We finish small steel shafts in several plants, and the bearing end of each is still ground on hand-loaded machines.
We want an enclosed automatic cell that grinds a journal on one end of steel rods. Please design it.

1. Volume: ten cells a year. The builder is a special-purpose machine shop. It has no moulds or dies, and welds watertight seams by hand.
2. Work: plain steel rods, 8 mm in diameter and 110 mm long. One end is ground wet to 6 mm, within 0.03 mm, with the shoulder 90 mm from the plain end, within 0.2 mm.
3. Rate: one rod every 40 s while running, and at least 20 rods from one loading without attention.
4. Blanks and finished rods stay in separate batches. A batch with its holder weighs up to 5 kg and is lifted in and out by hand from the front, 700 to 1,000 mm above the floor. Finished rods must drain inside the cell.
5. Size while running: at most 1,150 mm wide, 1,700 mm deep and 2,300 mm high, with everything that sticks out.
6. Mass: at most 650 kg. Staff push the cell across a level floor, then it must stand firm.
7. Supplies: three-phase 220 V, at most 3 kW, and air at 6 bar through a G1/4 inlet. Coolant is held and cleaned in the cell, and its tank must come out without dismantling the machine.
8. Safety: nobody can reach in until the wheel is at rest. The emergency stop acts as a category 1 stop.
9. Screen, buttons and emergency stop lie between 1,250 and 1,750 mm above the floor. One operator minds several cells, so the state of each must show across the hall.
10. Surroundings: a workshop at 10 to 35 °C.

**Design reasoning**

**What the cut and the clock demand**

1. **The cut.** Taking 8 mm down to 6 mm over 20 mm removes π/4 × (64 − 36) × 20 = 440 mm³. I allow a 30 s plunge and 40 J/mm³, so the wheel needs 590 W. At a 32 m/s rim speed that is 18 N along the rim. I take three times that, 55 N, as the push on the rod.

2. **The clock.** The plunge leaves 10 s of the 40 s for changing rods. Fetching and laying down must therefore happen while the wheel cuts.

**Getting rods from hand to wheel**

3. **Two trays that travel.** Blanks run in on the left lane and finished rods come out on the right. The alternative is fixed trays and a loader that also travels front to back. It saves one servo axis, but hangs a third servo stage on the gantry. Each tray has 2 rows of 12 grooves at 15 mm pitch, so 24 rods. At that pitch an open finger clears the next rod by 0.5 mm.

4. **A gantry, not a jointed arm.** An arm would fit beside the lanes at 1,150 mm width, but usually has six driven joints and needs a free sweep. The work needs only 510 mm across, 231 mm of lift and a 160 mm reach.

5. **Two grippers on a quarter-turn disc.** One takes out the finished rod and the other puts in the blank. The change takes two infeed moves of 71 mm at 50 mm/s (2.8 s), four reaches (2.1 s), one turn (0.5 s) and the gripping (0.4 s). With the plunge that is 36 s. A single gripper adds 4 s of lifting and up to 2.5 s of crossing with the wheel idle, about 42 s, and misses the rate.

6. **The grinder stands on a bridge over the lanes.** Behind the trays' rear end the reach would grow from 160 to at least 290 mm. On the bridge the trays run underneath, with 13 mm between the higher tray's handles and the plate. The price is coolant above the rods. A catch pan under the wheel and a spray wall catch most of it.

**Holding size on a thin rod**

7. **Wheel.** It is 180 × 25 mm and overruns the tip by 5 mm, so one plunge makes the whole journal. A 0.75 kW motor drives it through a 72:60 belt at 3,420 rpm. A diamond roll waits between the lanes; the loader chucks it like a blank to true the wheel.

8. **Workhead.** A draw-in collet holds the rod, and its plain end meets a hardened stop across the spindle. That sets the shoulder, whatever the length of the blank. Blanks are picked 2 mm nearer the tip and slide in the fingers as the reach slide pushes them home.

9. **Bending.** The middle of the cut is 38 mm from the collet. The rod gives 55 × 38³ / (3 × 210,000 × 201) = 0.02 mm, or 0.05 mm on diameter. That exceeds the tolerance, so each plunge must end with a dwell that lets the force die away. Its length is still to be worked out; the clock leaves 4 s for it.

10. **Bed.** The bridge is a 15 mm ground plate on three 15 mm legs. With the middle leg I estimate its first mode above 100 Hz, against 57 Hz at the wheel; to be tested.

**What each motion needs and gets**

- Trays: 15 kg brought to 200 mm/s in 0.1 s needs 30 N; a 100 W servo on a 10 mm lead gives 180 N.
- Across: 25 kg brought to 400 mm/s in 0.2 s needs 50 N; 200 W on a 20 mm lead gives 180 N.
- Lift: 10 kg needs 98 N; 100 W on a 5 mm lead gives 361 N. A brake holds it without power.
- Infeed: 55 N against 723 N, on a preloaded 5 mm lead screw.
- Work spindle: 18 N × 4 mm = 0.07 N m against 1.8 N m.
- Wheel: 590 W / 358 rad/s = 1.65 N m against 2 N m.
- Reach: two jaws at 34 N and friction of 0.15 resist with 10 N; the air slide gives 280 N.
- Turret: one level arm with its rod needs about 0.18 N m; it gets 1.8 N m.
- Collet: a spring pulls with 410 N. Opening it 1.5 mm takes 410 × 9.5 / 8 = 487 N; the air cylinder gives 720 N.

The gantry beam is 60 × 100 × 4 mm tube. With 25 kg at mid-span it sags 250 × 850³ / (48 × 210,000 × 1.56 × 10⁶) = 0.01 mm.

**Keeping coolant in and hands out**

11. **Coolant.** Pan and four gutters drain through five hoses into a strainer over a 500 × 380 × 200 mm tank. Pump and tank together slide out through a rear hatch. A steel bulkhead keeps the wet side from the switchgear. Finished rods lie over a drip tank with its own cock.

12. **Guard.** Slotted 40 mm aluminium profile carries polycarbonate panes. The tallest, 1,068 mm, grows 1.0 mm over 15 °C, so each screwed pane has a 1 mm gap all round. The frame grows 0.4 mm with it, so the end screws shift 0.3 mm in holes that leave them 0.5 mm. Spring-driven locks hold both guard doors until a monitor sees the wheel at rest. If the belt breaks, the wheel can run on while its motor stands, so the monitor compares two sensors in the wheel housing that watch the shaft itself; a single one that failed would pass for a wheel at rest. Their marks are two crossed holes in the shaft, so one sensor at least always sees steel. A three-colour tower shows the state.

13. **Base.** Welded 50 mm tube stands on four castors rated at 200 kg. On a level floor each carries about 500 / 4 = 125 kg. On an uneven one, two diagonal castors could carry 250 kg each, so the cell may only be pushed where the floor is level. Four screw feet then take the load.

**Making ten a year without moulds or dies**

- Base, gantry: sawn S235 tube and laser-cut plate, welded. The gantry's five pads and its feet are ground afterwards, because welding pulls them out of plane.
- Deck, bridge: ground S235 plate, each drilled in one jig so that slides and heads share one datum.
- Skins: laser-cut flat. Cabinet doors, gutters, tanks: laser-cut and folded. The wet pans are 304 stainless, their corners TIG-welded by hand.
- Slide brackets and plates: milled 6061, but C45 steel for the infeed's saddle. Three lighter axes share one set of brackets, two heavier ones another.
- Spindles: 42CrMo4, hardened, with seats and tapers ground in one holding. Their housings are cast iron, bored in one pass.
- Trays: milled acetal, soft against ground journals.
- Valve hood: printed nylon.
- Bought: rails, ball screws, servos, air units, bearings, wheel, pump, electrics.

**Order of assembly and service**

1. Weld and paint the base; fit castors and feet.
2. Slide in the wired backplate from the side and the coolant unit from the rear.
3. Fit gutters, then the deck.
4. Build the tray slides against datum pins.
5. Add bridge, workhead, wheel head, spray wall and pan.
6. Dowel the gantry down; build its axes and the head.
7. Erect the guard; fit panel, panes and doors.
8. Close the cabinet. Cables rise through two 100 mm high boxes at the rear corners, clear of water on the deck.

For a wheel change, four screws free the hood's front. The catch pan draws forward once two thumb screws are out.

**Check against the brief**

- Diameter within 0.03 mm, shoulder within 0.2 mm: to be tested.
- 40 s a rod: to be tested; 36 s estimated before the dwell.
- 20 rods a loading: met, 24.
- Batch of 5 kg: met; a full tray weighs 3.2 kg at most, and the drives allow 5 kg.
- Loading height: met; tray tops at 827 and 875 mm, handles up to 897 mm.
- Draining: met, into the drip tank.
- Size: met without the extractor, about 1,040 × 1,525 × 2,057 mm over castors swung outward, switch knob, rear cables and tower.
- Mass: 500 kg estimated, to be weighed. Pushing and standing firm: to be tested.
- Power: met at rated load without the extractor; motors, pump and 24 V supply add up to 750 + 900 + 100 + 120 = 1,870 W, which leaves 1,130 W for losses and the extractor.
- Air inlet: met, G1/4. Removable tank: met; the unit is 504 mm wide and 342 mm high, its hatch 530 × 390 mm.
- Coolant: held, in its own tank; how well the strainer's fleece and a weir clean it is to be tested.
- Locks: provided, and they follow the wheel itself; to be tested. Category 1 stop: provided, to be tested.
- Controls: met, 1,395 to 1,566 mm. Visible state: met; the tower's lenses stand at 1,943 to 2,057 mm, above the guard's top at 1,820 mm.
- Temperature: panes met; cabinet cooling by a filter fan, and the ground diameter from 10 to 35 °C, to be tested.

A weak spot I accept: the wheel must stop for every reloading, every 14 to 16 minutes, depending on the dwell.

Two I don't accept:

- The panes have no gaskets, so some mist can escape, which harms the lungs. An extractor must keep the guard under suction; its flow, power and place are to be worked out.
- The hood's hold on a burst wheel is still to be proved. Its sheet and fixings must be sized for the fragments at full speed and pass a burst test, at some cost in mass.

The model that follows still has the unproved hood, and no extractor. Both changes must be made before we release it for building.

design.py (build123d, millimetres) builds the pieces and their assembly, and ends with product, the parts list, where each made piece names the folder of its shop programs. Its other words: bodies: what moves as one, the first standing still; joins: how the copies of a body hold; joints: a tree, each at 0 in the pose drawn; stops: copies that meet at the end of a range; couples: gears, screws, belts and cables; followers: pushed along until they touch; springs: their two ends; cables: drawn only; order: each copy with the way it comes from, and how far; show: about six seconds of the product at work; carries: the load of its use; yearly: how many are made in a year; spec: the ratings, loads, sizes and flows of such a product; drives: what moves each axis; tools: tool points with their payload. Part 1 of 5:

FILE: design.py
"""Twin-tray rod grinding cell: two tray shuttles, a gantry with a two-gripper turret and a small plunge grinder in a glazed guard."""

import math
from collections import defaultdict
from contextlib import contextmanager
from types import SimpleNamespace as Sizes

from build123d import *


# ---- Standard parts
PITCH = {3: 0.5, 4: 0.7, 5: 0.8, 6: 1, 8: 1.25, 10: 1.5, 11.75: 1.25, 12: 1.75, 16: 2}
CLEAR = {3: 3.4, 4: 4.5, 5: 5.5, 6: 6.6, 8: 9, 10: 11}
COUNTERBORE = {3: 6.5, 4: 8, 5: 9.5, 6: 11, 8: 14.5}
CAP_HEAD = {3: (5.5, 2.5), 4: (7, 3), 5: (8.5, 4), 6: (10, 5), 8: (13, 6), 10: (16, 8)}  # ISO 4762: head, key
BUTTON_HEAD = {3: (5.7, 2), 4: (7.6, 2.5), 5: (9.5, 3), 6: (10.5, 4), 8: (14, 5)}  # ISO 7380: head, key
BEARINGS = {8: (22, 7, 12.5), 10: (26, 8, 15.1), 25: (47, 12, 32)}  # ISO 15 series 10, by bore: outside, width, inner ring
RIVET_NUT = {4: (6, 8, 3), 5: (7, 9, 3.5), 6: (9, 11, 4)}  # hole, length when set, start of the thread
LEAD_IN, G14, G14_PITCH, G14_HOLE = 0.5, 13.16, 1.337, 13.5  # ISO 228 G1/4
FACE_STOCK = 0.5  # ground off a welded or laser-cut face

# ---- Base
WIDTH = 1000
DEPTH = 1400
BASE_LOW, BASE_TOP, TOP_T, SHEET = 120, 710, 8, 1.5
TUBE, TUBE_WALL, TUBE_R = 50, 2.5, 5
FRAME_TOP = BASE_TOP - TOP_T
FRAME_MID, LEG_L = (BASE_LOW + FRAME_TOP) / 2, FRAME_TOP - BASE_LOW
LEG_X, MID_Y = (WIDTH - TUBE) / 2, DEPTH / 2
CROSS_L, LONG_L, STILE_L = WIDTH - 2 * TUBE, DEPTH - 2 * TUBE, LEG_L - 2 * TUBE
STILE_Y, BEARER_X = (315, 1025), 255
FLOOR_Z, FLOOR_L, FLOOR_Y = BASE_LOW + TUBE + SHEET, 380, 215
BULKHEAD_Y, BULKHEAD_TOP = 330, 588
SKIN_H, SKIN_INSET, SKIN_ROW, SKIN_FRONT_X, SKIN_SIDE_Y = 536, 6, 254, 152, 225
PAD, PAD_T, CASTOR_HOLES = (95, 80), 10, (35, 28)
CASTOR_D, CASTOR_W, CASTOR_TRAIL, CASTOR_SWIVEL = 75, 36, 28, 5
FOOT_X, FOOT_Y, FOOT_PAD_T = 420, (230, 1170), 20
DOOR_W, DOOR_H, DOOR_Z, DOOR_DEEP, DOOR_GAP = 420, 424, FRAME_MID, 16, 3
DOOR_X = (DOOR_W + DOOR_GAP) / 2
DOOR_PIN, DOOR_HINGE_Z = (DOOR_X + DOOR_W / 2, -6), 139
LATCH_AT, LATCH_PIVOT, RATING_AT, ISOLATOR_AT = (65, 406), 26, (156, 488), (284, 485)
LATCH_CAM_Y = DOOR_DEEP + SHEET + 5.5  # 0.5 behind the latch bar
VENT_Y, VENT_Z, VENT_CUT, VENT_HOLES = 170, 430, 92, 54
MAINS_AT, AIR_AT, AIR_HOLE, DUMP_HOLE = (380, 260), (230, 500), (375, 500), (345, 545)  # on the rear skin
DECK_W, DECK_T, DECK_Y, DECK_EAR = 620, 15, (42, 1262), (458, 555, 785)
DECK_TOP = BASE_TOP + DECK_T
DECK_BOLTS = [(x, y) for x in (-218, 218) for y in (200, 520, 840, 1160)]
GUTTER_X, GUTTER_W, GUTTER_L, GUTTER_H, GUTTER_DRAIN, GUTTER_SCREW = 362, 116, 470, 78, 120, 30
GUTTER_SEAL, GUTTER_GAP, SCUPPER, SCUPPER_Y = 4, 2.8, (30, 6), (-190, 0, 190)  # the seal is squeezed 30 %
GUTTER_Z = FRAME_TOP - TUBE
DEFLECTOR_X, DEFLECTOR_L, DEFLECTOR_H, DEFLECTOR_SLOPE, DEFLECTOR_HOLES = 440, 460, 52, 14, [(13, -180), (13, 180)]
CABLE_BOX_AT, CABLE_BOX, CABLE_BOX_H = (405, 1310), 80, 100
SUMP, SUMP_X, SUMP_Y, PUMP_AT, PUMP_HOLES, WEIR_X = (500, 380, 200), -110, 1140, (160, 0), 46, 40  # 38 litres
BASKET, BASKET_RIM, BASKET_X = (240, 300, 65), 12.5, -105  # EN 631 GN 1/2
SUMP_COCK, FLOAT_AT, SIGHT_AT, SIGHT_L, SUMP_HANDLE, SUMP_HANDLE_Z = (-200, 18), (100, 70), (200, 102), 127, (10, 120, 45), 173  # on the tank's rear wall
HATCH, HATCH_Z, HATCH_LAP, HATCH_ROW, HATCH_PULL_Z = (530, 390), 366, (26, 6), 100, 100
GUTTER_STUB, PAN_STUB, STUB_L, HOSE_WALL = (20, 16), (28, 25), 35, 2  # outside and bore
HOSE_D, PAN_HOSE_D = GUTTER_STUB[0] + 2 * HOSE_WALL, PAN_STUB[0] + 2 * HOSE_WALL
RETURN_X, RETURN_Y, RETURN_Z = [SUMP_X + BASKET_X + 42 * k for k in range(-2, 3)], 1082, 470

# ---- Guard
POST, SLOT_LIP, PANE_T, ROOF_PANE_T, PANE_GAP = 40, 4.3, 5, 8, 1
GUARD_TOP, POST_Y, FRONT_RAIL_Z, REAR_RAIL_Z = 1820, (20, 550, DEPTH - 20), (1345, 1600), 1165
POST_X, ROOF_Z, SPAN = (WIDTH - POST) / 2, GUARD_TOP - POST / 2, WIDTH - 2 * POST
GUSSET, GUSSET_W, GUSSET_T, GUSSET_HOLE, PANE_SCREW = 50, 28, 6, 32, 15
CLIP, CLIP_T, CLIP_L = 25, 5, 36
EYE_X, TOWER_AT, TOWER_T = 395, (-414, 150), 5
BAR, BAR_LIP = 20, 1.8
GATE_W, GATE_H, GATE_X, GATE_Z = 458, 610, 230, 1018
GATE_PIN, GATE_HINGE_Z, HINGE_HOLES, HINGE_T = (464.5, -6), 197, (15.5, 19), 5
PULL_AT, PULL, PULL_CUT, PULL_SCREW = (68, 1013), (62, 118), (38, 98), 25
MAGNET_X, MAGNET_Y, MAGNET_HOLES = 55, 34.5, 17
SWITCH, SWITCH_X, SWITCH_HOLES, TONGUE = (150, 30, 60), 100, 55, (16, 40, 3)  # the guard locks
SWITCH_Z = GATE_Z + (GATE_H - BAR) / 2
PANEL, PANEL_AT = (440, 214, 90), (-240, 2, 1472.5)
SCREEN_X, GAUGE_X, BUTTON_X, STOP_X, PANEL_ROWS = -25, -179, 115, 180, (64, 2, -60)
SCREEN_CUT = (192, 138)
PANEL_HOLE = 22.3  # IEC 60947-5-1, 22 mm devices

# ---- Screw axes. Each has its own frame: origin under the front of the drive bracket, y toward the motor, z off the mounting face.
SMALL = Sizes(
    name="Small", height=32, gap=60, width=44, top=54, journal=8, cap=34, cap_screw=3, cap_hole=12, foot=15,
    screw=12, nut=(24, 30, 40, 30, 32), nut_angles=(60, 120, 240, 300), nut_screw=4, nut_hole=16, coupling=20, tail=(46, 54, 70, 12), tail_hole=29,
    watts=100, torque=0.32, flange=40, pilot=30, circle=46, motor_screw=4, shaft=(8, 25), motor_l=72,
    rail=(15, 15, 9.7), rail_screw=4, block=(34, 61, 28), block_holes=(13, 13), riser=(45, 40), sink=4)
LARGE = Sizes(
    name="Large", height=33, gap=66, width=62, top=63, journal=10, cap=40, cap_screw=4, cap_hole=14.5, foot=23,
    screw=16, nut=(28, 45, 48, 40, 38), nut_angles=(45, 90, 135, 225, 270, 315),  # DIN 69051-5, form B
    nut_screw=5, nut_hole=23, coupling=30, tail=(62, 52, 62, 52), tail_hole=23,
    watts=200, torque=0.64, flange=60, pilot=50, circle=70, motor_screw=5, shaft=(14, 30), motor_l=88,
    rail=(20, 17.5, 9), rail_screw=5, block=(44, 77, 30), block_holes=(16, 18), riser=(44, 50), sink=8)
PLATE_T, FOOT_T, NUT_BLOCK_L, NUT_FLANGE, TAIL_T, CAP_T, SOCKET_BACK = 12, 12, 30, 10, 20, 6, 20
BEARING_NIP = 0.4  # the paired rings stand that far proud of their seat, and may be 0.25 narrow
DATUM_PIN, DATUM_PROUD, DOWEL, DOWEL_L, DOWEL_DEEP = 4, 3, 6, 20, 12  # ISO 2338 m6 in reamed holes
STOP_BAR, STOP_PAD, STOP_HOLES = (22, 12, 8), 4, (-5.5, 5.5)
SENSOR_X, SENSOR_H, SENSOR_SPOT, SENSOR_GAP, LIMIT = -18, 8, 14, 1, 1.5  # a limit trips that far before its stop
LANE_X, STRIP, TRAY_Y, TRAY_DRIVE_Y = 168, (45, 10), 293, 1050
COLUMN_X, COLUMN_Y, COLUMN_TOP, BOX, BOX_WALL, BOX_R = 425, 650, 1656, (60, 100), 4, 6
GANTRY_FOOT_T, GANTRY_CAP_T, GANTRY_BOLTS, BEAM_PAD = 12 - FACE_STOCK, 8, (18, 75), (40, 10 - FACE_STOCK, (-40, 28))
GANTRY_DOWELS = [(x, COLUMN_Y + GANTRY_BOLTS[1]) for x in (-COLUMN_X, COLUMN_X)]
BEAM_Z = COLUMN_TOP + GANTRY_CAP_T + BOX[1] / 2
BEAM_BACK = COLUMN_Y + BOX[1] / 2  # the face of its pads
BEAM_Y = BEAM_BACK - BEAM_PAD[1] - BOX[0] / 2
X_HEIGHT, X_PLATE = 1730, (740, 130)
BEAM_PAD_X, BEAM_PAD_HOLES = (-340, -200, -60, 80, 200), (-30, 18)
X_PLATE_BOLTS = [(x, z) for x in BEAM_PAD_X for z in BEAM_PAD_HOLES]
Z_FACE = BEAM_BACK + 2 * PLATE_T + LARGE.gap
BRIDGE_TOP, BRIDGE_T, BRIDGE_X, BRIDGE_L, BRIDGE_Y, BRIDGE_LEG_X = 925, 15, (-310, 380), 320, 1040, 300
BRIDGE_BOLTS, BRIDGE_TOE, BRIDGE_TOE_H = (-140, -70, 135), 176, 25
BRIDGE_LEG_H, SPLASH_LOW, SPLASH_T, SPLASH_BOLTS = BRIDGE_TOP - BRIDGE_T - DECK_TOP, 45, 4, (60, 105, 150)
BRIDGE_LEGS = (-BRIDGE_LEG_X, 0, BRIDGE_LEG_X)  # with the middle leg the bed's first mode lies above 100 Hz, the wheel's speed at 57
BRIDGE_SCREWS = [(x, y) for x in BRIDGE_LEGS for y in (BRIDGE_BOLTS if x else BRIDGE_BOLTS[1:])]  # none under the catch pan
BRIDGE_TOES = [(x, BRIDGE_Y + y) for x in BRIDGE_LEGS for y in (-BRIDGE_TOE, BRIDGE_TOE)]


def frame(at, z, x=None):
    """A place at a point, with its z axis (and x axis) along the given ways."""
    return Plane(origin=at, z_dir=z, x_dir=x).location


def tray_axis(name, lane):
    return Sizes(name=name, kind="Tray", size=SMALL, on="frame", base="Deck-1", datum=Pos(lane, TRAY_DRIVE_Y, DECK_TOP), screw=930, lead=10, gauge=184, strip=STRIP[1],
                 rail=940, rail_at=-480, at=TRAY_Y - TRAY_DRIVE_Y, blocks=145, nut=0, range=(-3, 563), speed=200, brake=False)


Y1_AXIS, Y2_AXIS = tray_axis("Y1", -LANE_X), tray_axis("Y2", LANE_X)
X_AXIS = Sizes(name="X", kind="X", size=LARGE, on="frame", base="X plate-1", datum=frame((292, BEAM_BACK + PLATE_T, X_HEIGHT), (0, 1, 0), (0, 0, 1)), screw=582, lead=20,
               gauge=110, strip=0, rail=700, rail_at=-292, at=-292, blocks=42, nut=0, range=(-255, 255), speed=400, brake=False)
Z_AXIS = Sizes(name="Z", kind="Z", size=SMALL, on="X carriage", base="Z plate-1", datum=frame((0, Z_FACE, 1630), (0, 1, 0), (-1, 0, 0)), screw=296, lead=5,
               gauge=92, strip=0, rail=400, rail_at=-100, at=-38, blocks=46, nut=-45, range=(-180, 51), speed=200, brake=True)
U_AXIS = Sizes(name="U", kind="Infeed", size=LARGE, on="frame", base="Bridge-1", datum=frame((-165, BRIDGE_Y, BRIDGE_TOP), (0, 0, 1), (0, 1, 0)), screw=151, lead=5,
               gauge=110, strip=0, rail=240, rail_at=-40, at=-54, blocks=40, nut=-40, range=(-25, 55), speed=50, brake=False)
RAIL_PITCH = 60

# ---- Trays and work
CARRIER, TRAY, TRAY_PIN_D, TRAY_POST_H = (232, 356), (215, 350, 20), 10, 48
TRAY_PINS = [(x, y) for y in (-120, 100) for x in (-98, 98)]  # a tray fits one way round only
GROOVES, GROOVE_PITCH, GROOVE_D, ROWS = 12, 15, 10, (-41, 85)
GROOVE_X = [(k - (GROOVES - 1) / 2) * GROOVE_PITCH for k in range(GROOVES)]
ROD_D, ROD_L, ROD_TIP, ROD_GRIP, ROD_OUT = 8, 110, (6, 20), 30, 50
BED_L, BED_SLOT, POCKET_W, POCKET_R = ROD_L + 1, (8, 5), 190, 3.5  # a cross slot squares each end of the beds
ROD_SLIP = 2  # a blank is picked that much nearer its tip, and slides in the fingers once it meets the work stop
HANDLE_X, HANDLE_Y, HANDLE_H = 101, (-80, 80), 22
HANDLE_RECESS = (89, 120, 16)  # from, length, depth: 32 clear under the handle
DRIP_TANK, COCK_AT, COCK_STEM, SEAL_T = (232, 360, TRAY_POST_H + TRAY[2]), (-145, 18), 30, 1

# ---- Head
TURRET_Z, PICK_Y, REACH, DISC_D, DISC_T = 1127, 775, 160, 124, 8
GRIPPER_R, GRIPPER_T, GRIP_L, JAW_OPEN, JAW_STROKE, JAW_SCREWS, GRIPPER_SCREWS = 36, 24, 88, 10.5, 3, (55, 61), [(-8, 14), (8, 14)]
JAW_W, JAW_TOP, GRIPPER_PIN, GRIPPER_PINS = 8, 65, 3, [(0, 4), (0, 21)]
TABLE_T, ROTARY_T, TABLE_CIRCLE, ROTARY_BOLTS, REACH_BOLTS = 17, 37, 36, [(-38, 0), (38, 0)], [(-24, 78), (24, 78), (0, 98)]
HANGER_Y, SHELF_Z, SHELF_T = TABLE_T + ROTARY_T, 115, 15
SHELF_BOLTS, RAM_BOLTS = [(x, y) for x in (-22, 22) for y in (-70, 20)], (-54, -18, 18, 54)
RAM_Y = Z_FACE + SMALL.gap - PICK_Y

# ---- Grinder
WHEEL_X, WHEEL_Z, WHEEL_D, WHEEL_W, WHEEL_BORE = 45, 1050, 180, 25, 31.75
WHEEL_Y, WHEEL_FACES = PICK_Y + REACH - ROD_GRIP, (ROD_TIP[1] - WHEEL_W, ROD_TIP[1])  # the rod's tip, which the wheel overruns by 5
FLANGE_D, FLANGE_RECESS, FLANGE_T, BLOTTER_T, BALANCE_CIRCLE, HUB_Y = 64, 45, 8, 0.3, 34, (-4, 27)  # ISO 666: equal, recessed faces
FLANGE_Y, HUB_FACE, HUB_SPIGOT = WHEEL_FACES[0] - BLOTTER_T, WHEEL_FACES[1] + BLOTTER_T, WHEEL_BORE - 0.05
U_LOAD, U_SIZE = 51, -20  # a new wheel grinds to size at U_SIZE; the travel beyond is for dressing and 2 mm of wear
WORK_X = WHEEL_X - (WHEEL_D + ROD_TIP[0]) / 2 + U_SIZE
WORK_AT, WHEEL_AT = (WORK_X, WHEEL_Y + ROD_OUT, WHEEL_Z), (WHEEL_X, WHEEL_Y, WHEEL_Z)
LOAD_X, LOAD_Z = WORK_X - U_LOAD, WHEEL_Z + GRIPPER_R + GRIP_L - TURRET_Z
CENTRE_H = WHEEL_Z - BRIDGE_TOP - LARGE.gap - PLATE_T
HOUSING_W, HOUSING_TOP, HOUSING_BOLT, HOUSING_SINK, WORK_HOUSING, WHEEL_HOUSING = 76, 40, 30.5, 16, (22, 102), (48, 188)
JOURNAL, SHAFT_D, SPINDLE_CAP_T, SPINDLE_CAP_CIRCLE, SPIGOT, WAVE_T = 25.01, 24, 8, 59, 3, 2  # k5 seat
SPEED_SENSORS, SPEED_SENSOR_L, SPEED_MARK = (135, 95), 45, 10  # places along the wheel shaft, and the holes that they watch
SPINDLE_L, SPINDLE_BORE, COLLET_OPEN, SPRING, DRAWBAR_HEAD = 138, 15.5, 1.5, (3.5, 23, 30, 38), 6  # spring: wire, outside, fitted, free
COLLET_D, COLLET_NOSE, COLLET_THREAD, COLLET_Y, COLLET_GUIDE, COLLET_KEY = 12, 16, 11.75, (-2, 44), (7.5, 28), 11  # W12
WORK_STOP_D, WORK_STOP_L, SHOULDER_D = 4, 20, 30
WORK_STOP_Y = ROD_L - ROD_OUT + WORK_STOP_D / 2
DRESSER, DRESSER_L, DRESSER_X, NEST_W, NEST_SINK, NEST_BOLTS = (18, WHEEL_W + 2), ROD_L - WHEEL_FACES[0] + 1, 20, 20, 34, (38, 80)
NEST_H, NEST_Y = STRIP[1] + SMALL.gap + PLATE_T + TRAY[2], PICK_Y - ROD_GRIP + ROD_L - DRESSER_L
SADDLE_X, SADDLE_Y = (-112, 38), (5, 190)
RELEASE_L = 35
A_TEETH, A_PITCH, A_CENTRES, A_BELT_Y = (24, 72), 3, 80.75, (117, 126)  # HTD 312-3M-9
A_FOOT_BOLTS = [(-A_CENTRES + x, y) for x in (-20, 20) for y in (140, 172)]
RELEASE_BOLTS, RELEASE_HOLES, RELEASE_STROKE, A_GUARD_BOLTS = (-18, 18), 20, 5, [(-14, 76), (14, 76)]
HOOD_R, HOOD_ARC, HOOD_LOW, HOOD_Y, HOOD_T, HOOD_BACK_T, HOOD_PILLARS = 104, 130, -97, (-31, 34), 2, 6, [(82, -85), (-55, -85), (-41, 88), (69, 68)]
NOZZLE_AT, JET_D, JETS = (-91, 62), 2.2, [1 + 4.5 * k for k in range(5)]  # plumb over the nip, across the whole cut
MOTOR_AT, MOTOR_D, MOTOR_L, MOTOR_H, MOTOR_FEET = (220, 1100, 1061), 130, 210, 71, [(x, y) for x in (-56, 56) for y in (-135, -45)]  # IEC 71 B3
STAND_T, STAND_Y, STAND_BOLTS = 4, -90, (50, 78)
S_PULLEYS, S_BELT_Y, SPINDLE_BASE_BOLTS = (72, 60), (202, 216), [(x, y) for x in (-18, 18) for y in (85, 151)]
S_GUARD_Y, S_GUARD_BOLTS, S_COVER, S_COVER_AT, S_PILLARS, S_PILLAR_L = 1103, [(20, 1118), (250, 1118)], (266, 104, 31), (135, 1056), (-40, 10), 30
CATCH_Y, CATCH, CATCH_DRAIN, CATCH_BOLTS, PAN_HOSE_HOLE = 911, (300, 82, 27), -30, (-130, -90), PAN_HOSE_D + 4
SPRAY_Y, SPRAY_X, SPRAY_TOPS, SPRAY_FOOT = 946.5, (-250, -180, -80, 8), (1003, 1084, 1096), [(-235, 932), (-170, 932)]
SPRAY_ROOF_BOLTS = [(-20, 90), (-20, 146)]  # on the wheel housing
VALVE_AT, VALVE_HOOD, VALVE_BOLTS, VALVE_HOOD_BOLTS = (343, 975), (66, 150, 66), [(0, -60), (0, 60)], [(-10, -84), (-10, 84)]

# ---- Electrics
BACKPLATE, BACKPLATE_BOLT = (980, (-220, 180), 2), 165
BACKPLATE_Y = STILE_Y[0] - TUBE / 2 - BACKPLATE[2]
DRIVE_X, DRIVE_Z, INVERTER_X, FILTER_X = [-390 + 62 * k for k in range(6)], 500, 30, 150
WALL_UNITS = {  # width, height, depth, and the plugs and terminals on the front
    "Servo drive": (44, 136, 130, [(-10, 35, 12, 50), (-10, -40, 12, 36), (10, 20, 12, 36), (10, -40, 10, 20)]), "Inverter": (72, 116, 130, [(0, 25, 56, 44), (0, -42, 60, 16)]),
    "Mains filter": (50, 124, 70, [(0, 48, 36, 14), (0, -48, 36, 14)]), "Main breaker": (75, 100, 68, [(0, 0, 60, 60)])}
UNIT_BOLTS = {name: unit[1] / 2 + 8 for name, unit in WALL_UNITS.items()}
UNITS = [*(("Servo drive", x, DRIVE_Z) for x in DRIVE_X), ("Inverter", INVERTER_X, DRIVE_Z), ("Mains filter", FILTER_X, DRIVE_Z), ("Main breaker", *ISOLATOR_AT)]
DIN_Z, DUCT_Z, DIN_L, DIN_BOLTS = 280, (372, 206), 820, (-390, 0, 390)
EARTH_AT, FRAME_EARTH, DOOR_EARTH, CABLE_WAY = (425, 330), (360, 170), (150, 10), ((344, 438), (-20, 156))
TIE_T, TIE_BOLTS, RAM_TIE, Z_PLATE_W = 3, [(0, -10), (0, 10)], (-20, 78), 150
DIN_UNITS = {"PLC": (220, 90, 83, [-270]), "Safety relay": (23, 96, 112, [-135]), "Power supply": (40, 96, 110, [-90]), "Relay": (16, 80, 70, [-56, -36]),
             "Contactor": (45, 78, 86, [0, 50]), "Drive breaker": (54, 82, 70, [103]), "Circuit breaker": (36, 82, 70, [150, 190]), "Terminal strip": (140, 56, 46, [300]),
             "Standstill monitor": (23, 96, 112, [385])}


# ---- Features. A span is (from, to), or a width about the middle; "at" gives the two coordinates across the axis.
CUT = Mode.SUBTRACT
THREADS = []  # the threads of the piece that is being built


def span(s):
    return sorted(s) if isinstance(s, (tuple, list)) else (-s / 2, s / 2)


def point(axis, at, along):
    return {"X": (along, *at), "Y": (at[0], along, at[1]), "Z": (*at, along)}[axis]


def corners(u, v, at=(0, 0)):
    return [(at[0] + i * u, at[1] + j * v) for j in (-1, 1) for i in (-1, 1)]


def polar(r, angle):
    return r * math.cos(math.radians(angle)), r * math.sin(math.radians(angle))


def bolt_circle(d, angles=(45, 135, 225, 315)):
    return [polar(d / 2, a) for a in angles]


def block(x, y, z, mode=Mode.ADD):
    spans = [span(s) for s in (x, y, z)]
    with Locations(tuple(s[0] for s in spans)):
        Box(*(s[1] - s[0] for s in spans), align=Align.MIN, mode=mode)


def boss(axis, d, along, at=((0, 0),), mode=Mode.ADD):
    a, b = span(along)
    with Locations(*(frame(point(axis, p, (a + b) / 2), point(axis, (0, 0), 1)) for p in at)):
        Cylinder(d / 2, b - a, mode=mode)


def holes(axis, d, along, at=((0, 0),)):
    boss(axis, d, along, at, CUT)


def seat(axis, d, along, at=(0, 0)):
    """A bore from its mouth to its floor, with a lead-in."""
    holes(axis, d, along, [at])
    with Locations(frame(point(axis, at, along[0]), point(axis, (0, 0), along[1] - along[0]))):
        Cone(d / 2 + LEAD_IN, d / 2 - LEAD_IN, 2 * LEAD_IN, align=(Align.CENTER, Align.CENTER, Align.MIN), mode=CUT)


def thread(axis, d, along, at=((0, 0),), male=True, pitch=None):
    THREADS.extend({"male": male, "d": d, "pitch": pitch or PITCH[d], "from": point(axis, p, along[0]), "to": point(axis, p, along[1])} for p in at)


def tapped(axis, d, along, at=((0, 0),), blind=False, pitch=None):
    """Tapped holes from mouth to end; a blind one is drilled three pitches deeper."""
    holes(axis, d, along, at)
    thread(axis, d, along, at, False, pitch)
    if blind:
        holes(axis, round(d - PITCH[d] + 0.01, 1), (along[1], along[1] + math.copysign(3 * PITCH[d], along[1] - along[0])), at)


def stud(axis, d, along, at=((0, 0),), pitch=None):
    boss(axis, d, along, at)
    thread(axis, d, along, at, True, pitch)


def counterbored(axis, d, along, sink, at):
    holes(axis, CLEAR[d], along, at)
    holes(axis, COUNTERBORE[d], (along[0], along[0] + math.copysign(sink, along[1] - along[0])), at)


def prism(axis, outline, along, mode=Mode.ADD):
    """An extruded outline of (u, v) or (u, v, corner radius)."""
    a, b = span(along)
    with BuildSketch({"X": Plane.YZ.offset(a), "Y": Plane.XZ.offset(-a), "Z": Plane.XY.offset(a)}[axis]) as sketch:
        Polygon(*(p[:2] for p in outline), align=None)
        for u, v, r in (p for p in outline if len(p) == 3):
            fillet(sketch.vertices().sort_by_distance((u, v, 0))[0], r)
    extrude(sketch.sketch, b - a, dir=point(axis, (0, 0), 1), mode=mode)


def rounded(u, v, r):
    (u0, u1), (v0, v1) = span(u), span(v)
    return [(u0, v0, r), (u1, v0, r), (u1, v1, r), (u0, v1, r)]


def hexagon(flats):
    return [polar(flats / math.sqrt(3), 60 * k) for k in range(6)]


def slots(length, width, z, at):
    """Slots along x, for tensioning a belt."""
    with BuildSketch(Plane.XY.offset(min(z))) as sketch:
        with Locations(*at):
            SlotOverall(length, width)
    extrude(sketch.sketch, max(z) - min(z), mode=CUT)


def turned(axis, profile, mode=Mode.ADD):
    """A revolved outline of (diameter, along) or (diameter, along, chamfer)."""
    with BuildSketch({"Y": Plane.XY, "Z": Plane.XZ}[axis]) as sketch:
        Polygon(*((p[0] / 2, p[1]) for p in profile), align=None)
        for d, s, c in (p for p in profile if len(p) == 3):
            chamfer(sketch.vertices().sort_by_distance((d / 2, s, 0))[0], c)
    revolve(sketch.sketch, {"Y": Axis.Y, "Z": Axis.Z}[axis], mode=mode)


def folded(axis, path, t, along):
    """Sheet that lies to the left of a path, bent with an inner radius of one thickness."""
    ways = [(Vector(*b) - Vector(*a)).normalized() for a, b in zip(path, path[1:])]
    near, far = [], []
    for p, a, b in zip(path, [ways[0], *ways], [*ways, ways[-1]]):
        q, turn = Vector(*p) + Vector(0, 0, 1).cross(a + b) * (t / (1 + a.dot(b))), a.cross(b).Z
        near.append((*p, 2 * t if turn > 0 else t) if abs(turn) > 1e-6 else p)
        far.append((q.X, q.Y, t if turn > 0 else 2 * t) if abs(turn) > 1e-6 else (q.X, q.Y))
    prism(axis, near + far[::-1], along)


def pan(w, l, h):
    """A sheet tray on z = 0 with four walls and relieved corners."""
    x, y, bend = w / 2, l / 2, 2 * SHEET
    folded("Y", [(-x, h), (-x, 0), (x, 0), (x, h)], SHEET, l - 2 * bend)
    folded("X", [(-y, h), (-y, 0), (y, 0), (y, h)], SHEET, w - 2 * bend)
    block((-x, SHEET - x), l - bend, (bend + SHEET, h))
    block((x - SHEET, x), l - bend, (bend + SHEET, h))


def box_tube(axis, along, size=(TUBE, TUBE), wall=TUBE_WALL, r=TUBE_R):
    prism(axis, rounded(*size, r), along)
    prism(axis, rounded(size[0] - 2 * wall, size[1] - 2 * wall, r - wall), along, CUT)


def slot_section(size, mouth, lip, room, shoulder, floor, deep, r):
    """The outline of a square profile with a T-slot in each face."""
    h = size / 2
    half = [(mouth / 2, h), (mouth / 2, h - lip), (room / 2, h - lip), (room / 2, h - shoulder), (floor / 2, h - deep)]
    side, outline = [(h, h, r), *half, *((-u, v) for u, v in half[::-1])], []
    for _ in range(4):
        outline += side
        side = [(-p[1], p[0], *p[2:]) for p in side]
    return outline


# ---- Hole patterns of the screw axes, in the axis's frame
def rail_holes(axis):
    count = (axis.rail - 30) // RAIL_PITCH + 1
    return [(k - (count - 1) / 2) * RAIL_PITCH for k in range(count)]


def rail_pins(axis):
    return [(-(axis.size.rail[0] + DATUM_PIN) / 2, y) for y in span(axis.rail - RAIL_PITCH)]


def bracket_length(size):
    return 2 * BEARINGS[size.journal][1] + 29 + size.shaft[1]


def bracket_holes(size):
    return [(x, y) for x in (-size.foot, size.foot) for y in (28, bracket_length(size) - 20)]


def nut_holes(size):
    return [(u, v + size.height) for u, v in bolt_circle(size.nut[4], size.nut_angles)]


def pattern(axis):
    size, nut = axis.size, axis.at + axis.nut
    low, high = nut + axis.range[0] - NUT_BLOCK_L / 2, nut + axis.range[1] + NUT_BLOCK_L / 2
    stops = [Pos(0, low) * Rot(0, 0, 180), Pos(0, high)]
    blocks = corners(axis.gauge / 2, axis.blocks, (0, axis.at))
    return Sizes(
        rails=[(x, axis.rail_at + y) for x in span(axis.gauge) for y in rail_holes(axis)], bracket=bracket_holes(size),
        tail=[(x, -axis.screw - TAIL_T / 2) for x in (-size.tail_hole, size.tail_hole)], stops=stops,
        stop_screws=[(x, y) for x in STOP_HOLES for y in (low - STOP_PAD - STOP_BAR[1] / 2, high + STOP_PAD + STOP_BAR[1] / 2)],
        sensors=[(SENSOR_X, y) for y in (low + LIMIT + SENSOR_SPOT, low + 42, high - LIMIT - SENSOR_SPOT)],  # low limit, home, high limit
        rail_pins=[(axis.gauge / 2 + x, axis.rail_at + y) for x, y in rail_pins(axis)],
        screw_pins=[*(((size.width + DATUM_PIN) / 2, y) for y in (6, bracket_length(size) - 20)), ((size.tail[2] + DATUM_PIN) / 2, -axis.screw - TAIL_T / 2)],
        blocks=blocks, block_screws=[p for b in blocks for p in corners(*size.block_holes, b)],
        nut=[(-size.nut_hole, nut), (size.nut_hole, nut)])


def across(axis, points, normal, origin):
    """Points of an axis's mounting face, across a plate whose origin lies at the given place in the machine."""
    found = [(axis.datum * Pos(*p)).position - Vector(origin) for p in points]
    return [(round(p.X, 3), round(p.Y if normal == "Z" else p.Z, 3)) for p in found]


def axis_base_holes(axis, normal, along, origin):
    p = pattern(axis)
    for d, points in ((axis.size.rail_screw, p.rails), (5, p.bracket + p.tail), (4, p.stop_screws), (3, p.sensors)):
        tapped(normal, d, along, across(axis, points, normal, origin))
    holes(normal, DATUM_PIN, along, across(axis, p.rail_pins + p.screw_pins, normal, origin))


def axis_carriage_holes(axis, normal, along, origin):
    p = pattern(axis)
    counterbored(normal, axis.size.rail_screw, along, axis.size.sink, across(axis, p.block_screws, normal, origin))
    counterbored(normal, 5, along, 5, across(axis, p.nut, normal, origin))


# ---- Glazed openings. Each has its own frame: origin at its middle, x and y in the profiles' middle plane, z outward.
def opening(pane, at, out, x, w, h, below=(), above=(), left=(), right=(), t=PANE_T):
    """below, above, left, right: where clips sit along each edge."""
    clips = [(u, -h / 2, 0) for u in below] + [(u, h / 2, 180) for u in above] + [(-w / 2, v, -90) for v in left] + [(w / 2, v, 90) for v in right]
    gussets = [(-w / 2, -h / 2, 0), (w / 2, -h / 2, 90), (w / 2, h / 2, 180), (-w / 2, h / 2, 270)]
    clips, gussets = ([Pos(u, v) * Rot(0, 0, a) for u, v, a in places] for places in (clips, gussets))
    screws = [(g * Pos(PANE_SCREW, PANE_SCREW)).position for g in gussets] + [(c * Pos(0, PANE_SCREW)).position for c in clips]
    return Sizes(pane=pane, datum=frame(at, out, x), w=w, h=h, t=t, clips=clips, gussets=gussets, screws=[(round(p.X, 3), round(p.Y, 3)) for p in screws])


def between(a, b):
    """Middle and clear width between two profiles' centres."""
    return (a + b) / 2, b - a - POST


SILL_Z = BASE_TOP - POST / 2
(BAY_1, BAY_1_L), (BAY_2, BAY_2_L), (SIDE_Z, SIDE_H) = between(*POST_Y[:2]), between(*POST_Y[1:]), between(SILL_Z, ROOF_Z)
(LIGHT_Z, LIGHT_H), (WINDOW_Z, WINDOW_H), (WINDOW_X, WINDOW_W) = between(FRONT_RAIL_Z[1], ROOF_Z), between(*FRONT_RAIL_Z), between(0, POST_X)
(LOWER_Z, LOWER_H), (UPPER_Z, UPPER_H) = between(SILL_Z, REAR_RAIL_Z), between(REAR_RAIL_Z, ROOF_Z)
OPENINGS = [
    opening("Top pane", (0, POST_Y[0], LIGHT_Z), (0, -1, 0), (1, 0, 0), SPAN, LIGHT_H, [0], [0]),
    opening("Window pane", (WINDOW_X, POST_Y[0], WINDOW_Z), (0, -1, 0), (1, 0, 0), WINDOW_W, WINDOW_H),
    *(opening("Front side pane", (s * POST_X, BAY_1, SIDE_Z), (s, 0, 0), (0, 1, 0), BAY_1_L, SIDE_H, [0], [0], [0], (-270, 0, 270)) for s in (-1, 1)),
    *(opening("Rear side pane", (s * POST_X, BAY_2, SIDE_Z), (s, 0, 0), (0, 1, 0), BAY_2_L, SIDE_H, left=[0], right=[0]) for s in (-1, 1)),
    opening("Lower rear pane", (0, POST_Y[2], LOWER_Z), (0, 1, 0), (-1, 0, 0), SPAN, LOWER_H, above=(-175, 175)),
    opening("Upper rear pane", (0, POST_Y[2], UPPER_Z), (0, 1, 0), (-1, 0, 0), SPAN, UPPER_H, below=(-175, 175)),
    opening("Front roof pane", (0, BAY_1, ROOF_Z), (0, 0, 1), (1, 0, 0), SPAN, BAY_1_L, above=[0], left=[0], right=[0]),
    opening("Rear roof pane", (0, BAY_2, ROOF_Z), (0, 0, 1), (1, 0, 0), SPAN, BAY_2_L, [0], [0], span(260), span(260), ROOF_PANE_T),  # sags 1.5 of the 6 over the gantry
]


def guard_fixings(openings=OPENINGS):
    """Where each gusset and clip is screwed: the place on the face that takes the screw (z out of it, x along the slot), and the grip."""
    found = []
    for o in openings:
        for g in o.gussets:
            found += [(o.datum * g * frame((GUSSET_HOLE, 0, 0), (0, 1, 0), (1, 0, 0)), GUSSET_T), (o.datum * g * frame((0, GUSSET_HOLE, 0), (1, 0, 0), (0, 1, 0)), GUSSET_T)]
        found += [(o.datum * c * frame((0, 0, 0), (0, 1, 0), (1, 0, 0)), CLIP_T) for c in o.clips]
    return found


SILL_FIXINGS = [(p, grip) for p, grip in guard_fixings() if p.position.Z < BASE_TOP + 1]
SLOT_FIXINGS = [(p, grip) for p, grip in guard_fixings() if p.position.Z > BASE_TOP + 1]


def skin_holes(length, inner):
    end = (length - TUBE) / 2 - SKIN_INSET
    return corners(end, SKIN_ROW) + corners(inner, SKIN_ROW) + [(-end, 0), (end, 0)]


def on_door(at):
    return at[0] - DOOR_X, at[1] - DOOR_Z


def housing_dowels(length):
    return [(0, length[0] + 10), (0, length[1] - 10)]


def housing_bolts(length):
    return [(x, y) for x in (-HOUSING_BOLT, HOUSING_BOLT) for _, y in housing_dowels(length)]


# ==== Made pieces: base
SKIN_EDGE = (LEG_L - TUBE) / 2 - SKIN_ROW
LID_BOLTS = [(x, PANEL[2] - 11) for x in (-180, 180)]
HATCH_BOLTS = corners((HATCH[0] + HATCH_LAP[0]) / 2, HATCH_ROW)
RIVET_NUTS = {  # in walls too thin to tap: thread, axis, outer face, places
    "Leg": [*((5, axis, -TUBE / 2, [(SKIN_INSET, z) for z in (-SKIN_ROW, 0, SKIN_ROW)]) for axis in "XY"),
            (5, "X", TUBE / 2, [(0, s * DOOR_HINGE_Z + z) for s in (-1, 1) for z in (-8, 8)])],
    "End tube": [(5, "Y", -TUBE / 2, [(x, SKIN_EDGE) for x in (-SKIN_FRONT_X, SKIN_FRONT_X)])],
    "Side tube": [(5, "Y", -TUBE / 2, [(x, SKIN_EDGE) for x in (-SKIN_SIDE_Y, SKIN_SIDE_Y)])],
    "Stile": [(6, "Y", -TUBE / 2, [(0, -BACKPLATE_BOLT), (0, BACKPLATE_BOLT)])],
    "Cross bearer": [(5, "Z", TUBE / 2, [(s * GUTTER_X + x, 0) for s in (-1, 1) for x in (-GUTTER_SCREW, GUTTER_SCREW)])],
    "Rear skin": [(5, "Z", -SHEET / 2, [(SUMP_X + x, HATCH_Z + z - FRAME_MID) for x, z in HATCH_BOLTS])],
    "Backplate": [(4, "Z", 0, [(x, z + s * UNIT_BOLTS[name] - FRAME_MID) for name, x, z in UNITS for s in (-1, 1)] + [(x, z - FRAME_MID) for x in DIN_BOLTS for z in (DIN_Z, *DUCT_Z)])],
    "Operator panel": [(4, "Y", s * PANEL[1] / 2, LID_BOLTS) for s in (-1, 1)],
}


def rivet_holes(piece, wall=TUBE_WALL):
    for d, axis, face, at in RIVET_NUTS[piece]:
        holes(axis, RIVET_NUT[d][0], (face, face - math.copysign(wall, face)), at)


def make_leg():
    """Drawn as the front left one; turned over, it serves on the right."""
    with BuildPart() as leg:
        box_tube("Z", LEG_L)
        rivet_holes("Leg")
    return leg.part


def make_end_tube():
    with BuildPart() as tube:
        box_tube("X", CROSS_L)
        rivet_holes("End tube")
    return tube.part


def make_side_tube():
    with BuildPart() as tube:
        box_tube("X", LONG_L)
        rivet_holes("Side tube")
    return tube.part


def make_stile():
    with BuildPart() as tube:
        box_tube("Z", STILE_L)
        rivet_holes("Stile")  # in the rear stiles they only vent the weld
    return tube.part


def make_cross_bearer():
    with BuildPart() as tube:
        box_tube("X", CROSS_L)
        rivet_holes("Cross bearer")  # in the lower bearers they only vent the weld
    return tube.part


def make_deck_bearer():
    with BuildPart() as tube:
        box_tube("Y", LONG_L)
        holes("Z", 4, (-TUBE / 2, TUBE_WALL - TUBE / 2))  # vent for welding
    return tube.part


def make_latch_bar():
    with BuildPart() as bar:
        block(40, 5, STILE_L)
    return bar.part


def make_floor():
    """One lies under the switchgear and one under the coolant tank; a spill falls through between them."""
    with BuildPart() as sheet:
        block(CROSS_L - 10, FLOOR_L, (0, SHEET))
        holes("Z", CLEAR[4], (0, SHEET), [(FRAME_EARTH[0], FRAME_EARTH[1] - FLOOR_Y)])
    return sheet.part


def cable_way(grow=0, lift=0):
    (x0, x1), (z0, z1) = CABLE_WAY
    return rounded((x0 - grow, x1 + grow), (z0 + lift - grow, z1 + lift + grow), 8 + grow)


def make_bulkhead():
    """Roofs the switchgear, sheds drips to the rear, and walls it off from the coolant tank."""
    # It is stitch-welded, and its seams are closed with sealant
    with BuildPart() as sheet:
        eave, knee, stile = (TUBE + 2, GUTTER_Z - 2), (BULKHEAD_Y, BULKHEAD_TOP), STILE_Y[0] - TUBE / 2 - 1
        fall = (eave[1] - knee[1]) / (knee[0] - eave[0])
        folded("X", [eave, knee, (BULKHEAD_Y, FLOOR_Z)], SHEET, CROSS_L)
        folded("X", [eave, (stile, eave[1] - fall * (stile - eave[0]))], SHEET, WIDTH - 4)
        prism("Y", cable_way(lift=FRAME_MID), (BULKHEAD_Y, BULKHEAD_Y + SHEET), CUT)
    return sheet.part


def make_hose_bracket():
    """Holds the five return hoses high enough for the strainer to be lifted out under them."""
    with BuildPart() as bracket:
        stile = STILE_Y[1] + TUBE / 2 - RETURN_Y
        folded("X", [(28, 0), (stile, 0), (stile, -24)], 2, (-LEG_X - 15, RETURN_X[-1] + 28))
        holes("Z", HOSE_D + 1, (0, -2), [(x, 0) for x in RETURN_X])
        holes("Z", PAN_HOSE_D + 1, (0, -2), [(RETURN_X[2], 0)])
    return bracket.part


def make_top_plate():
    with BuildPart() as plate:
        through = (0, -TOP_T)
        prism("Z", rounded(WIDTH, (0, DEPTH), 3), through)
        prism("Z", rounded(400, (DECK_Y[0] + 30, DECK_Y[1] - 30), 20), through, CUT)  # under the deck
        for s in (-1, 1):
            for y in STILE_Y:
                block([s * GUTTER_X + x for x in span(GUTTER_W + 2 * GUTTER_GAP)], [y + v for v in span(GUTTER_L + 2 * GUTTER_GAP)], through, CUT)
            holes("Z", 66, through, [(s * CABLE_BOX_AT[0], CABLE_BOX_AT[1])])
            tapped("Z", 5, through, [(s * (DEFLECTOR_X + x), STILE_Y[1] + y) for x, y in DEFLECTOR_HOLES])
            tapped("Z", 4, through, [(s * MAGNET_X + x, MAGNET_Y) for x in (-MAGNET_HOLES, MAGNET_HOLES)])
        tapped("Z", 8, through, DECK_BOLTS + [(round(p.position.X, 3), round(p.position.Y, 3)) for p, _ in SILL_FIXINGS])
    return plate.part


def make_castor_pad():
    with BuildPart() as pad:
        prism("Z", rounded(*PAD, 4), (0, PAD_T))
        tapped("Z", 8, (0, PAD_T), corners(*CASTOR_HOLES))
    return pad.part


def make_foot_pad():
    with BuildPart() as pad:
        block((-25, 70), 50, (0, FOOT_PAD_T))
        tapped("Z", 16, (0, FOOT_PAD_T))
    return pad.part


def make_cable_box():
    with BuildPart() as tube:
        box_tube("Z", (0, CABLE_BOX_H), (CABLE_BOX, CABLE_BOX))
    return tube.part


def skin(length, inner):
    prism("Z", rounded(length - 2 * SKIN_INSET, SKIN_H, 2), SHEET)
    holes("Z", 6, SHEET, skin_holes(length, inner))


def make_surround():
    with BuildPart() as sheet:
        skin(WIDTH, SKIN_FRONT_X)
        prism("Z", rounded(2 * DOOR_PIN[0] + 10, [DOOR_Z - FRAME_MID + v for v in span(DOOR_H + 8)], 1), SHEET, CUT)
    return sheet.part


def make_side_skin():
    with BuildPart() as sheet:
        skin(DEPTH, SKIN_SIDE_Y)
        u, v = VENT_Y - MID_Y, VENT_Z - FRAME_MID
        prism("Z", rounded([u + s for s in span(VENT_CUT)], [v + s for s in span(VENT_CUT)], 1), SHEET, CUT)
        holes("Z", CLEAR[3], SHEET, corners(VENT_HOLES, VENT_HOLES, (u, v)))
    return sheet.part


def make_rear_skin():
    with BuildPart() as sheet:
        skin(WIDTH, SKIN_FRONT_X)
        holes("Z", PANEL_HOLE, SHEET, [(x, z - FRAME_MID) for x, z in (MAINS_AT, AIR_HOLE, DUMP_HOLE)])
        holes("Z", CLEAR[5], SHEET, [(AIR_AT[0] + x, AIR_AT[1] - FRAME_MID) for x in (-20, 20)])
        prism("Z", rounded([SUMP_X + x for x in span(HATCH[0])], [HATCH_Z - FRAME_MID + z for z in span(HATCH[1])], 4), SHEET, CUT)
        rivet_holes("Rear skin", SHEET)
    return sheet.part


def pull_holes(u, v, along):
    prism("Z", rounded([u + x for x in span(PULL_CUT[0])], [v + y for y in span(PULL_CUT[1])], 4), along, CUT)
    holes("Z", CLEAR[4], along, [(u - PULL_SCREW, v), (u + PULL_SCREW, v)])


def make_hatch():
    """Comes off by hand, to empty the strainer, top up or draw the tank out; the level is read through its slot."""
    with BuildPart() as sheet:
        prism("Z", rounded(*(size + 2 * lap for size, lap in zip(HATCH, HATCH_LAP)), 4), (0, SHEET))
        holes("Z", 6, (0, SHEET), HATCH_BOLTS)
        prism("Z", rounded([x - SIGHT_AT[0] for x in span(20)], [FLOOR_Z + SIGHT_AT[1] - HATCH_Z + z for z in span(SIGHT_L)], 4), (0, SHEET), CUT)
        pull_holes(0, HATCH_PULL_Z, (0, SHEET))
    return sheet.part


def make_left_cabinet_door():
    """Lies on its face, y downward. Its meeting edge has a lip that the right door shuts on."""
    with BuildPart() as door:
        x, y = DOOR_W / 2, DOOR_H / 2
        folded("Y", [(-x, DOOR_DEEP), (-x, 0), (x, 0), (x, DOOR_DEEP), (x + 14, DOOR_DEEP)], SHEET, DOOR_H - 4 * SHEET)
        folded("X", [(-y, DOOR_DEEP), (-y, 0), (y, 0), (y, DOOR_DEEP)], SHEET, DOOR_W - 4 * SHEET)
        holes("Z", CLEAR[3], (0, SHEET), [(11 - x, s * DOOR_HINGE_Z + v) for s in (-1, 1) for v in (-9, 9)])
        holes("Y", CLEAR[4], (0, DOOR_H), [(-DOOR_EARTH[0], DOOR_EARTH[1])])
    return door.part


def make_right_cabinet_door():
    """Lies on its face, y downward."""
    with BuildPart() as door:
        pan(DOOR_W, DOOR_H, DOOR_DEEP)
        holes("Z", CLEAR[3], (0, SHEET), [(DOOR_W / 2 - 11, s * DOOR_HINGE_Z + v) for s in (-1, 1) for v in (-9, 9)])
        (lx, lz), (ix, iz), (rx, rz) = on_door(LATCH_AT), on_door(ISOLATOR_AT), on_door(RATING_AT)
        holes("Z", PANEL_HOLE, (0, SHEET), [(lx, -lz - LATCH_PIVOT)])
        holes("Z", 30, (0, SHEET), [(ix, -iz)])
        holes("Z", CLEAR[4], (0, SHEET), [(lx, -lz), (lx, 32 - lz), *corners(32, 28, (ix, -iz))])
        holes("Z", CLEAR[3], (0, SHEET), corners(46, 28, (rx, -rz)))
        holes("Y", CLEAR[4], (0, DOOR_H), [DOOR_EARTH])
    return door.part


def make_rating_plate():
    with BuildPart() as plate:
        prism("Z", rounded(102, 66, 3), (0, 1))
        holes("Z", CLEAR[3], (0, 1), corners(46, 28))
    return plate.part


def make_deck():
    with BuildPart() as deck:
        through, (ear, y0, y1) = (0, -DECK_T), DECK_EAR
        side = [(DECK_W / 2, DECK_Y[0], 3), (DECK_W / 2, y0, 4), (ear, y0, 3), (ear, y1, 3), (DECK_W / 2, y1, 4), (DECK_W / 2, DECK_Y[1], 3)]
        prism("Z", side + [(-x, y, r) for x, y, r in side[::-1]], through)
        holes("Z", CLEAR[8], through, DECK_BOLTS)
        holes("Z", PAN_HOSE_HOLE, through, [(CATCH_DRAIN, CATCH_Y)])
        holes("Z", DOWEL, through, GANTRY_DOWELS)
        tapped("Z", 6, through, [(DRESSER_X, NEST_Y + y) for y in NEST_BOLTS])
        for s, axis in ((-1, Y1_AXIS), (1, Y2_AXIS)):
            axis_base_holes(axis, "Z", through, (0, 0, 0))
            tapped("Z", 10, through, corners(*GANTRY_BOLTS, (s * COLUMN_X, COLUMN_Y)))
        tapped("Z", 8, through, BRIDGE_TOES)
    return deck.part


def gutter(side):
    # The deck overhangs its inner wall, and the top plate drains through scuppers in the outer one.
    # The corners are welded tight by hand; the beads are left out
    with BuildPart() as tray:
        sill = BASE_TOP - GUTTER_Z
        pan(GUTTER_W, GUTTER_L, GUTTER_H)
        block((-side * GUTTER_W, side * (DECK_W / 2 + 1 - GUTTER_X)), GUTTER_L, (sill - 1, GUTTER_H), CUT)
        holes("Z", 6, (0, SHEET), [(-GUTTER_SCREW, 0), (GUTTER_SCREW, 0)])
        holes("Z", GUTTER_STUB[1], (0, SHEET), [(0, GUTTER_DRAIN)])
        for y in SCUPPER_Y:
            prism("X", rounded([y + v for v in span(SCUPPER[0])], (sill, sill + SCUPPER[1]), 1), (0, side * GUTTER_W), CUT)
    return tray.part


def make_left_gutter():
    return gutter(-1)


def make_right_gutter():
    return gutter(1)


def stub(outside, bore):
    with BuildPart() as tube:
        boss("Z", outside, (-STUB_L, 0))
        holes("Z", bore, (-STUB_L, 0))
    return tube.part


def make_drain_stub():
    return stub(*GUTTER_STUB)


def make_pan_stub():
    return stub(*PAN_STUB)


def deflector(side):
    """A tongue of its slope runs forward past the column."""
    with BuildPart() as sheet:
        edge, notch = ((-run, DEFLECTOR_H - drop) for run, drop in (polar(s, DEFLECTOR_SLOPE) for s in (118, 52)))
        folded("Y", [edge, (0, DEFLECTOR_H), (0, 0), (22, 0)], SHEET, DEFLECTOR_L)
        folded("Y", [edge, notch], SHEET, (-side * DEFLECTOR_L / 2, side * (COLUMN_Y - BOX[1] / 2 - STILE_Y[1])))
        holes("Z", 6, (0, SHEET), DEFLECTOR_HOLES)
    return sheet.part


def make_left_deflector():
    return deflector(-1)


def make_right_deflector():
    return deflector(1)


SIGHT_STUDS = [(SIGHT_AT[0], SIGHT_AT[1] + z) for z in span(SIGHT_L)]
SUMP_HANDLE_BOLTS = [(x, SUMP_HANDLE_Z) for x in span(SUMP_HANDLE[1])]


def make_coolant_tank():
    with BuildPart() as tank:
        pan(*SUMP)  # the corners are welded tight by hand; the beads are left out
        holes("Y", G14_HOLE, (0, SUMP[1]), [SUMP_COCK, FLOAT_AT, *SIGHT_STUDS])
        holes("Y", CLEAR[5], (0, SUMP[1]), SUMP_HANDLE_BOLTS)
    return tank.part


def make_weir():
    with BuildPart() as sheet:
        prism("Z", rounded(SUMP[1] - 2 * SHEET - 0.6, (0, 150), 3), SHEET)
    return sheet.part


def make_tank_lid():
    with BuildPart() as lid:
        y = SUMP[1] / 2 + 2
        folded("X", [(-y, -18), (-y, 0), (y, 0), (y, -18)], 2, SUMP[0] + 4)
        holes("Z", 92, (0, 2), [PUMP_AT])
        prism("Z", rounded([BASKET_X + x for x in span(BASKET[0] + 2)], BASKET[1] + 2, 20), (0, 2), CUT)
        holes("Z", CLEAR[5], (0, 2), corners(PUMP_HOLES, PUMP_HOLES, PUMP_AT))
    return lid.part


def make_backplate():
    with BuildPart() as plate:
        through = (0, -BACKPLATE[2])
        prism("Z", rounded(*BACKPLATE[:2], 3), through)
        holes("Z", 7, through, corners(LEG_X, BACKPLATE_BOLT))
        rivet_holes("Backplate", BACKPLATE[2])
        holes("Z", CLEAR[4], through, [(EARTH_AT[0], EARTH_AT[1] - FRAME_MID)])
        prism("Z", cable_way(), through, CUT)
    return plate.part

# ==== Made pieces: guard
def profile_40(length):
    with BuildPart() as profile:
        prism("Z", slot_section(POST, 8.2, SLOT_LIP, 20, 7.5, 10, 12.2, 3), length)  # 8 mm T-slot
        holes("Z", 6.8, length)
        for x, y in corners(15, 15):
            block((x - 3, x + 3), (y - 3, y + 3), length, CUT)
    return profile.part


def make_post():
    return profile_40(GUARD_TOP - BASE_TOP)


def make_cross_rail():
    return profile_40(SPAN)


def make_front_side_rail():
    return profile_40(BAY_1_L)


def make_rear_side_rail():
    return profile_40(BAY_2_L)


def make_mullion():
    return profile_40(WINDOW_H)


def profile_20(length):
    with BuildPart() as profile:
        prism("Z", slot_section(BAR, 5.4, BAR_LIP, 11, 3.5, 5.6, 6, 1.5), length)  # 5 mm T-slot
        holes("Z", 4.2, length)
        for s in (-1, 1):
            tapped("Z", 5, (s * length / 2, s * (length / 2 - 14)))
    return profile.part


def make_door_stile():
    return profile_20(GATE_H - 2 * BAR)


def make_door_rail():
    return profile_20(GATE_W - 2 * BAR)


PANE_SEAT = GUSSET_W / 2
CLIP_SECTION = [(u, PANE_SEAT - v) for u, v in ((0, 0), (0, CLIP), (CLIP_T, CLIP), (CLIP_T, CLIP_T), (CLIP, CLIP_T), (CLIP, 0))]


def make_pane_clip():
    with BuildPart() as clip:
        prism("X", CLIP_SECTION, CLIP_L)
        holes("Y", CLEAR[8], (0, CLIP_T))
        tapped("Z", 5, (PANE_SEAT, PANE_SEAT - CLIP_T), [(0, PANE_SCREW)])
    return clip.part


def pane(name, cut_outs=()):
    o = next(o for o in OPENINGS if o.pane == name)
    with BuildPart() as sheet:
        prism("Z", rounded(o.w - 2 * PANE_GAP, o.h - 2 * PANE_GAP, 2), (0, o.t))
        holes("Z", 6, (0, o.t), o.screws)
        for d, at in cut_outs:
            holes("Z", d, (0, o.t), [at])
    return sheet.part


def make_top_pane():
    return pane("Top pane")


def make_window_pane():
    return pane("Window pane")


def make_front_side_pane():
    return pane("Front side pane")


def make_rear_side_pane():
    return pane("Rear side pane")


def make_lower_rear_pane():
    return pane("Lower rear pane")


def make_upper_rear_pane():
    return pane("Upper rear pane")


def make_front_roof_pane():
    return pane("Front roof pane", [(36, (TOWER_AT[0], TOWER_AT[1] - BAY_1))])


def make_rear_roof_pane():
    return pane("Rear roof pane")


def make_door_pane():
    """Stands 5.5 deep in the 6 mm slots of its frame, with the corners notched for the cubes."""
    with BuildPart() as sheet:
        x, y, deep = GATE_W / 2 - BAR, GATE_H / 2 - BAR, 5.5
        block(2 * (x + deep), 2 * (y + deep), PANE_T)
        for i, j in corners(1, 1):
            prism("Z", rounded((i * (x - 3), i * (x + 20)), (j * (y - 3), j * (y + 20)), 4), PANE_T, CUT)
        pull_holes(PULL_AT[0] - GATE_X, PULL_AT[1] - GATE_Z, PANE_T)
    return sheet.part


def make_tower_plate():
    with BuildPart() as plate:
        x = -POST_X - TOWER_AT[0]
        prism("Z", rounded((x - 18, 39), 90, 3), (0, TOWER_T))
        holes("Z", PANEL_HOLE, (0, TOWER_T))
        holes("Z", CLEAR[8], (0, TOWER_T), [(x, -25), (x, 25)])
    return plate.part


def tie_plate(length):
    # Cables are tied to it through the row of holes; the ties are left out
    with BuildPart() as plate:
        prism("Z", rounded((-12, length), 40, 5), (0, TIE_T))
        holes("Z", CLEAR[5], (0, TIE_T), TIE_BOLTS + [(x, 0) for x in range(length - 10, 25, -17)])
    return plate.part


def make_long_tie_plate():
    return tie_plate(225)


def make_short_tie_plate():
    return tie_plate(115)


PANEL_BOLTS = [(v, POST_Y[0] - PANEL_AT[1]) for v in (-32, 32)]
LID_GLANDS = [(STOP_X, PANEL_ROWS[1]), (40, 50), (GAUGE_X, PANEL_ROWS[1]), (-100, 50), (STOP_X, PANEL_ROWS[2])]
LID_CABLES, MAINS_D, AIR_D, DUMP_D = (12, 14, 8, 7, 7), 13, 8, 6


def make_operator_panel():
    """Lies on its face, y downward."""
    with BuildPart() as panel:
        pan(*PANEL)
        block([SCREEN_X + u for u in span(SCREEN_CUT[0])], SCREEN_CUT[1], (0, SHEET), CUT)
        for v in PANEL_ROWS:
            block((GAUGE_X - 15.5, GAUGE_X + 15.5), (-v - 15.5, 15.5 - v), (0, SHEET), CUT)
        holes("Z", PANEL_HOLE, (0, SHEET), [(STOP_X, -PANEL_ROWS[1]), *((BUTTON_X, -v) for v in PANEL_ROWS)])
        holes("X", 6, PANEL[0], PANEL_BOLTS)
        rivet_holes("Operator panel", SHEET)
    return panel.part


def make_panel_lid():
    with BuildPart() as lid:
        y, z = PANEL[1] / 2, PANEL[2] + SHEET
        folded("X", [(-y, z - 20), (-y, z), (y, z), (y, z - 20)], SHEET, PANEL[0])
        holes("Y", 5, PANEL[1] + 2 * SHEET, LID_BOLTS)
        holes("Z", PANEL_HOLE, (z, z + SHEET), [(u, -v) for u, v in LID_GLANDS])
    return lid.part


# ==== Made pieces: screw axes
def drive_bracket(size):
    """Carries the screw's paired bearings in its front wall and the servo on its rear wall."""
    (outside, wide, _), length, centre = BEARINGS[size.journal], bracket_length(size), (0, size.height)
    with BuildPart() as bracket:
        block(size.width, (BEARING_NIP, length), (0, size.top))
        block(size.width, (2 * wide + 3, length - 10), (FOOT_T, size.top), CUT)
        seat("Y", outside, (BEARING_NIP, 2 * wide), centre)  # H7; the rings stand proud, so that the cap clamps them
        holes("Y", outside - 4, (0, 2 * wide + 3), [centre])
        seat("Y", size.pilot, (length, length - 10), centre)
        tapped("Y", size.cap_screw, (BEARING_NIP, 4 * size.cap_screw - 4), corners(size.cap_hole, size.cap_hole, centre), blind=True)
        tapped("Y", size.motor_screw, (length, length - 2 * size.motor_screw - 2), [(u, v + size.height) for u, v in bolt_circle(size.circle)], blind=True)
        holes("Z", CLEAR[5], (0, FOOT_T), bracket_holes(size))
    return bracket.part


def bearing_cap(size):
    with BuildPart() as cap:
        prism("Z", rounded(size.cap, size.cap, 3), (0, CAP_T))
        holes("Z", BEARINGS[size.journal][0] - 4, (0, CAP_T))
        holes("Z", CLEAR[size.cap_screw], (0, CAP_T), corners(size.cap_hole, size.cap_hole))
    return cap.part


def tail_block(size):
    (outside, wide, _), (width, top, foot, foot_top) = BEARINGS[size.journal], size.tail
    with BuildPart() as tail:
        block(width, (-TAIL_T, 0), (0, top))
        block(foot, (-TAIL_T, 0), (0, foot_top))
        seat("Y", outside, (0, -wide - 3), (0, size.height))  # H7; the bearing floats as the screw warms
        holes("Z", CLEAR[5], (0, foot_top), [(x, -TAIL_T / 2) for x in (-size.tail_hole, size.tail_hole)])
    return tail.part


def nut_block(size, strip=0):
    with BuildPart() as holder:
        top, face = size.gap + strip, -NUT_BLOCK_L / 2
        block(size.width, NUT_BLOCK_L, (SENSOR_H + SENSOR_GAP, top))
        block(STOP_BAR[0] - 2, NUT_BLOCK_L, (1, top))  # the tongue that meets the stops
        seat("Y", size.nut[0], (face, -face), (0, size.height))
        tapped("Y", size.nut_screw, (face, face + 12), nut_holes(size), blind=True)
        tapped("Z", 5, (top, top - 11), [(-size.nut_hole, 0), (size.nut_hole, 0)], blind=True)
    return holder.part
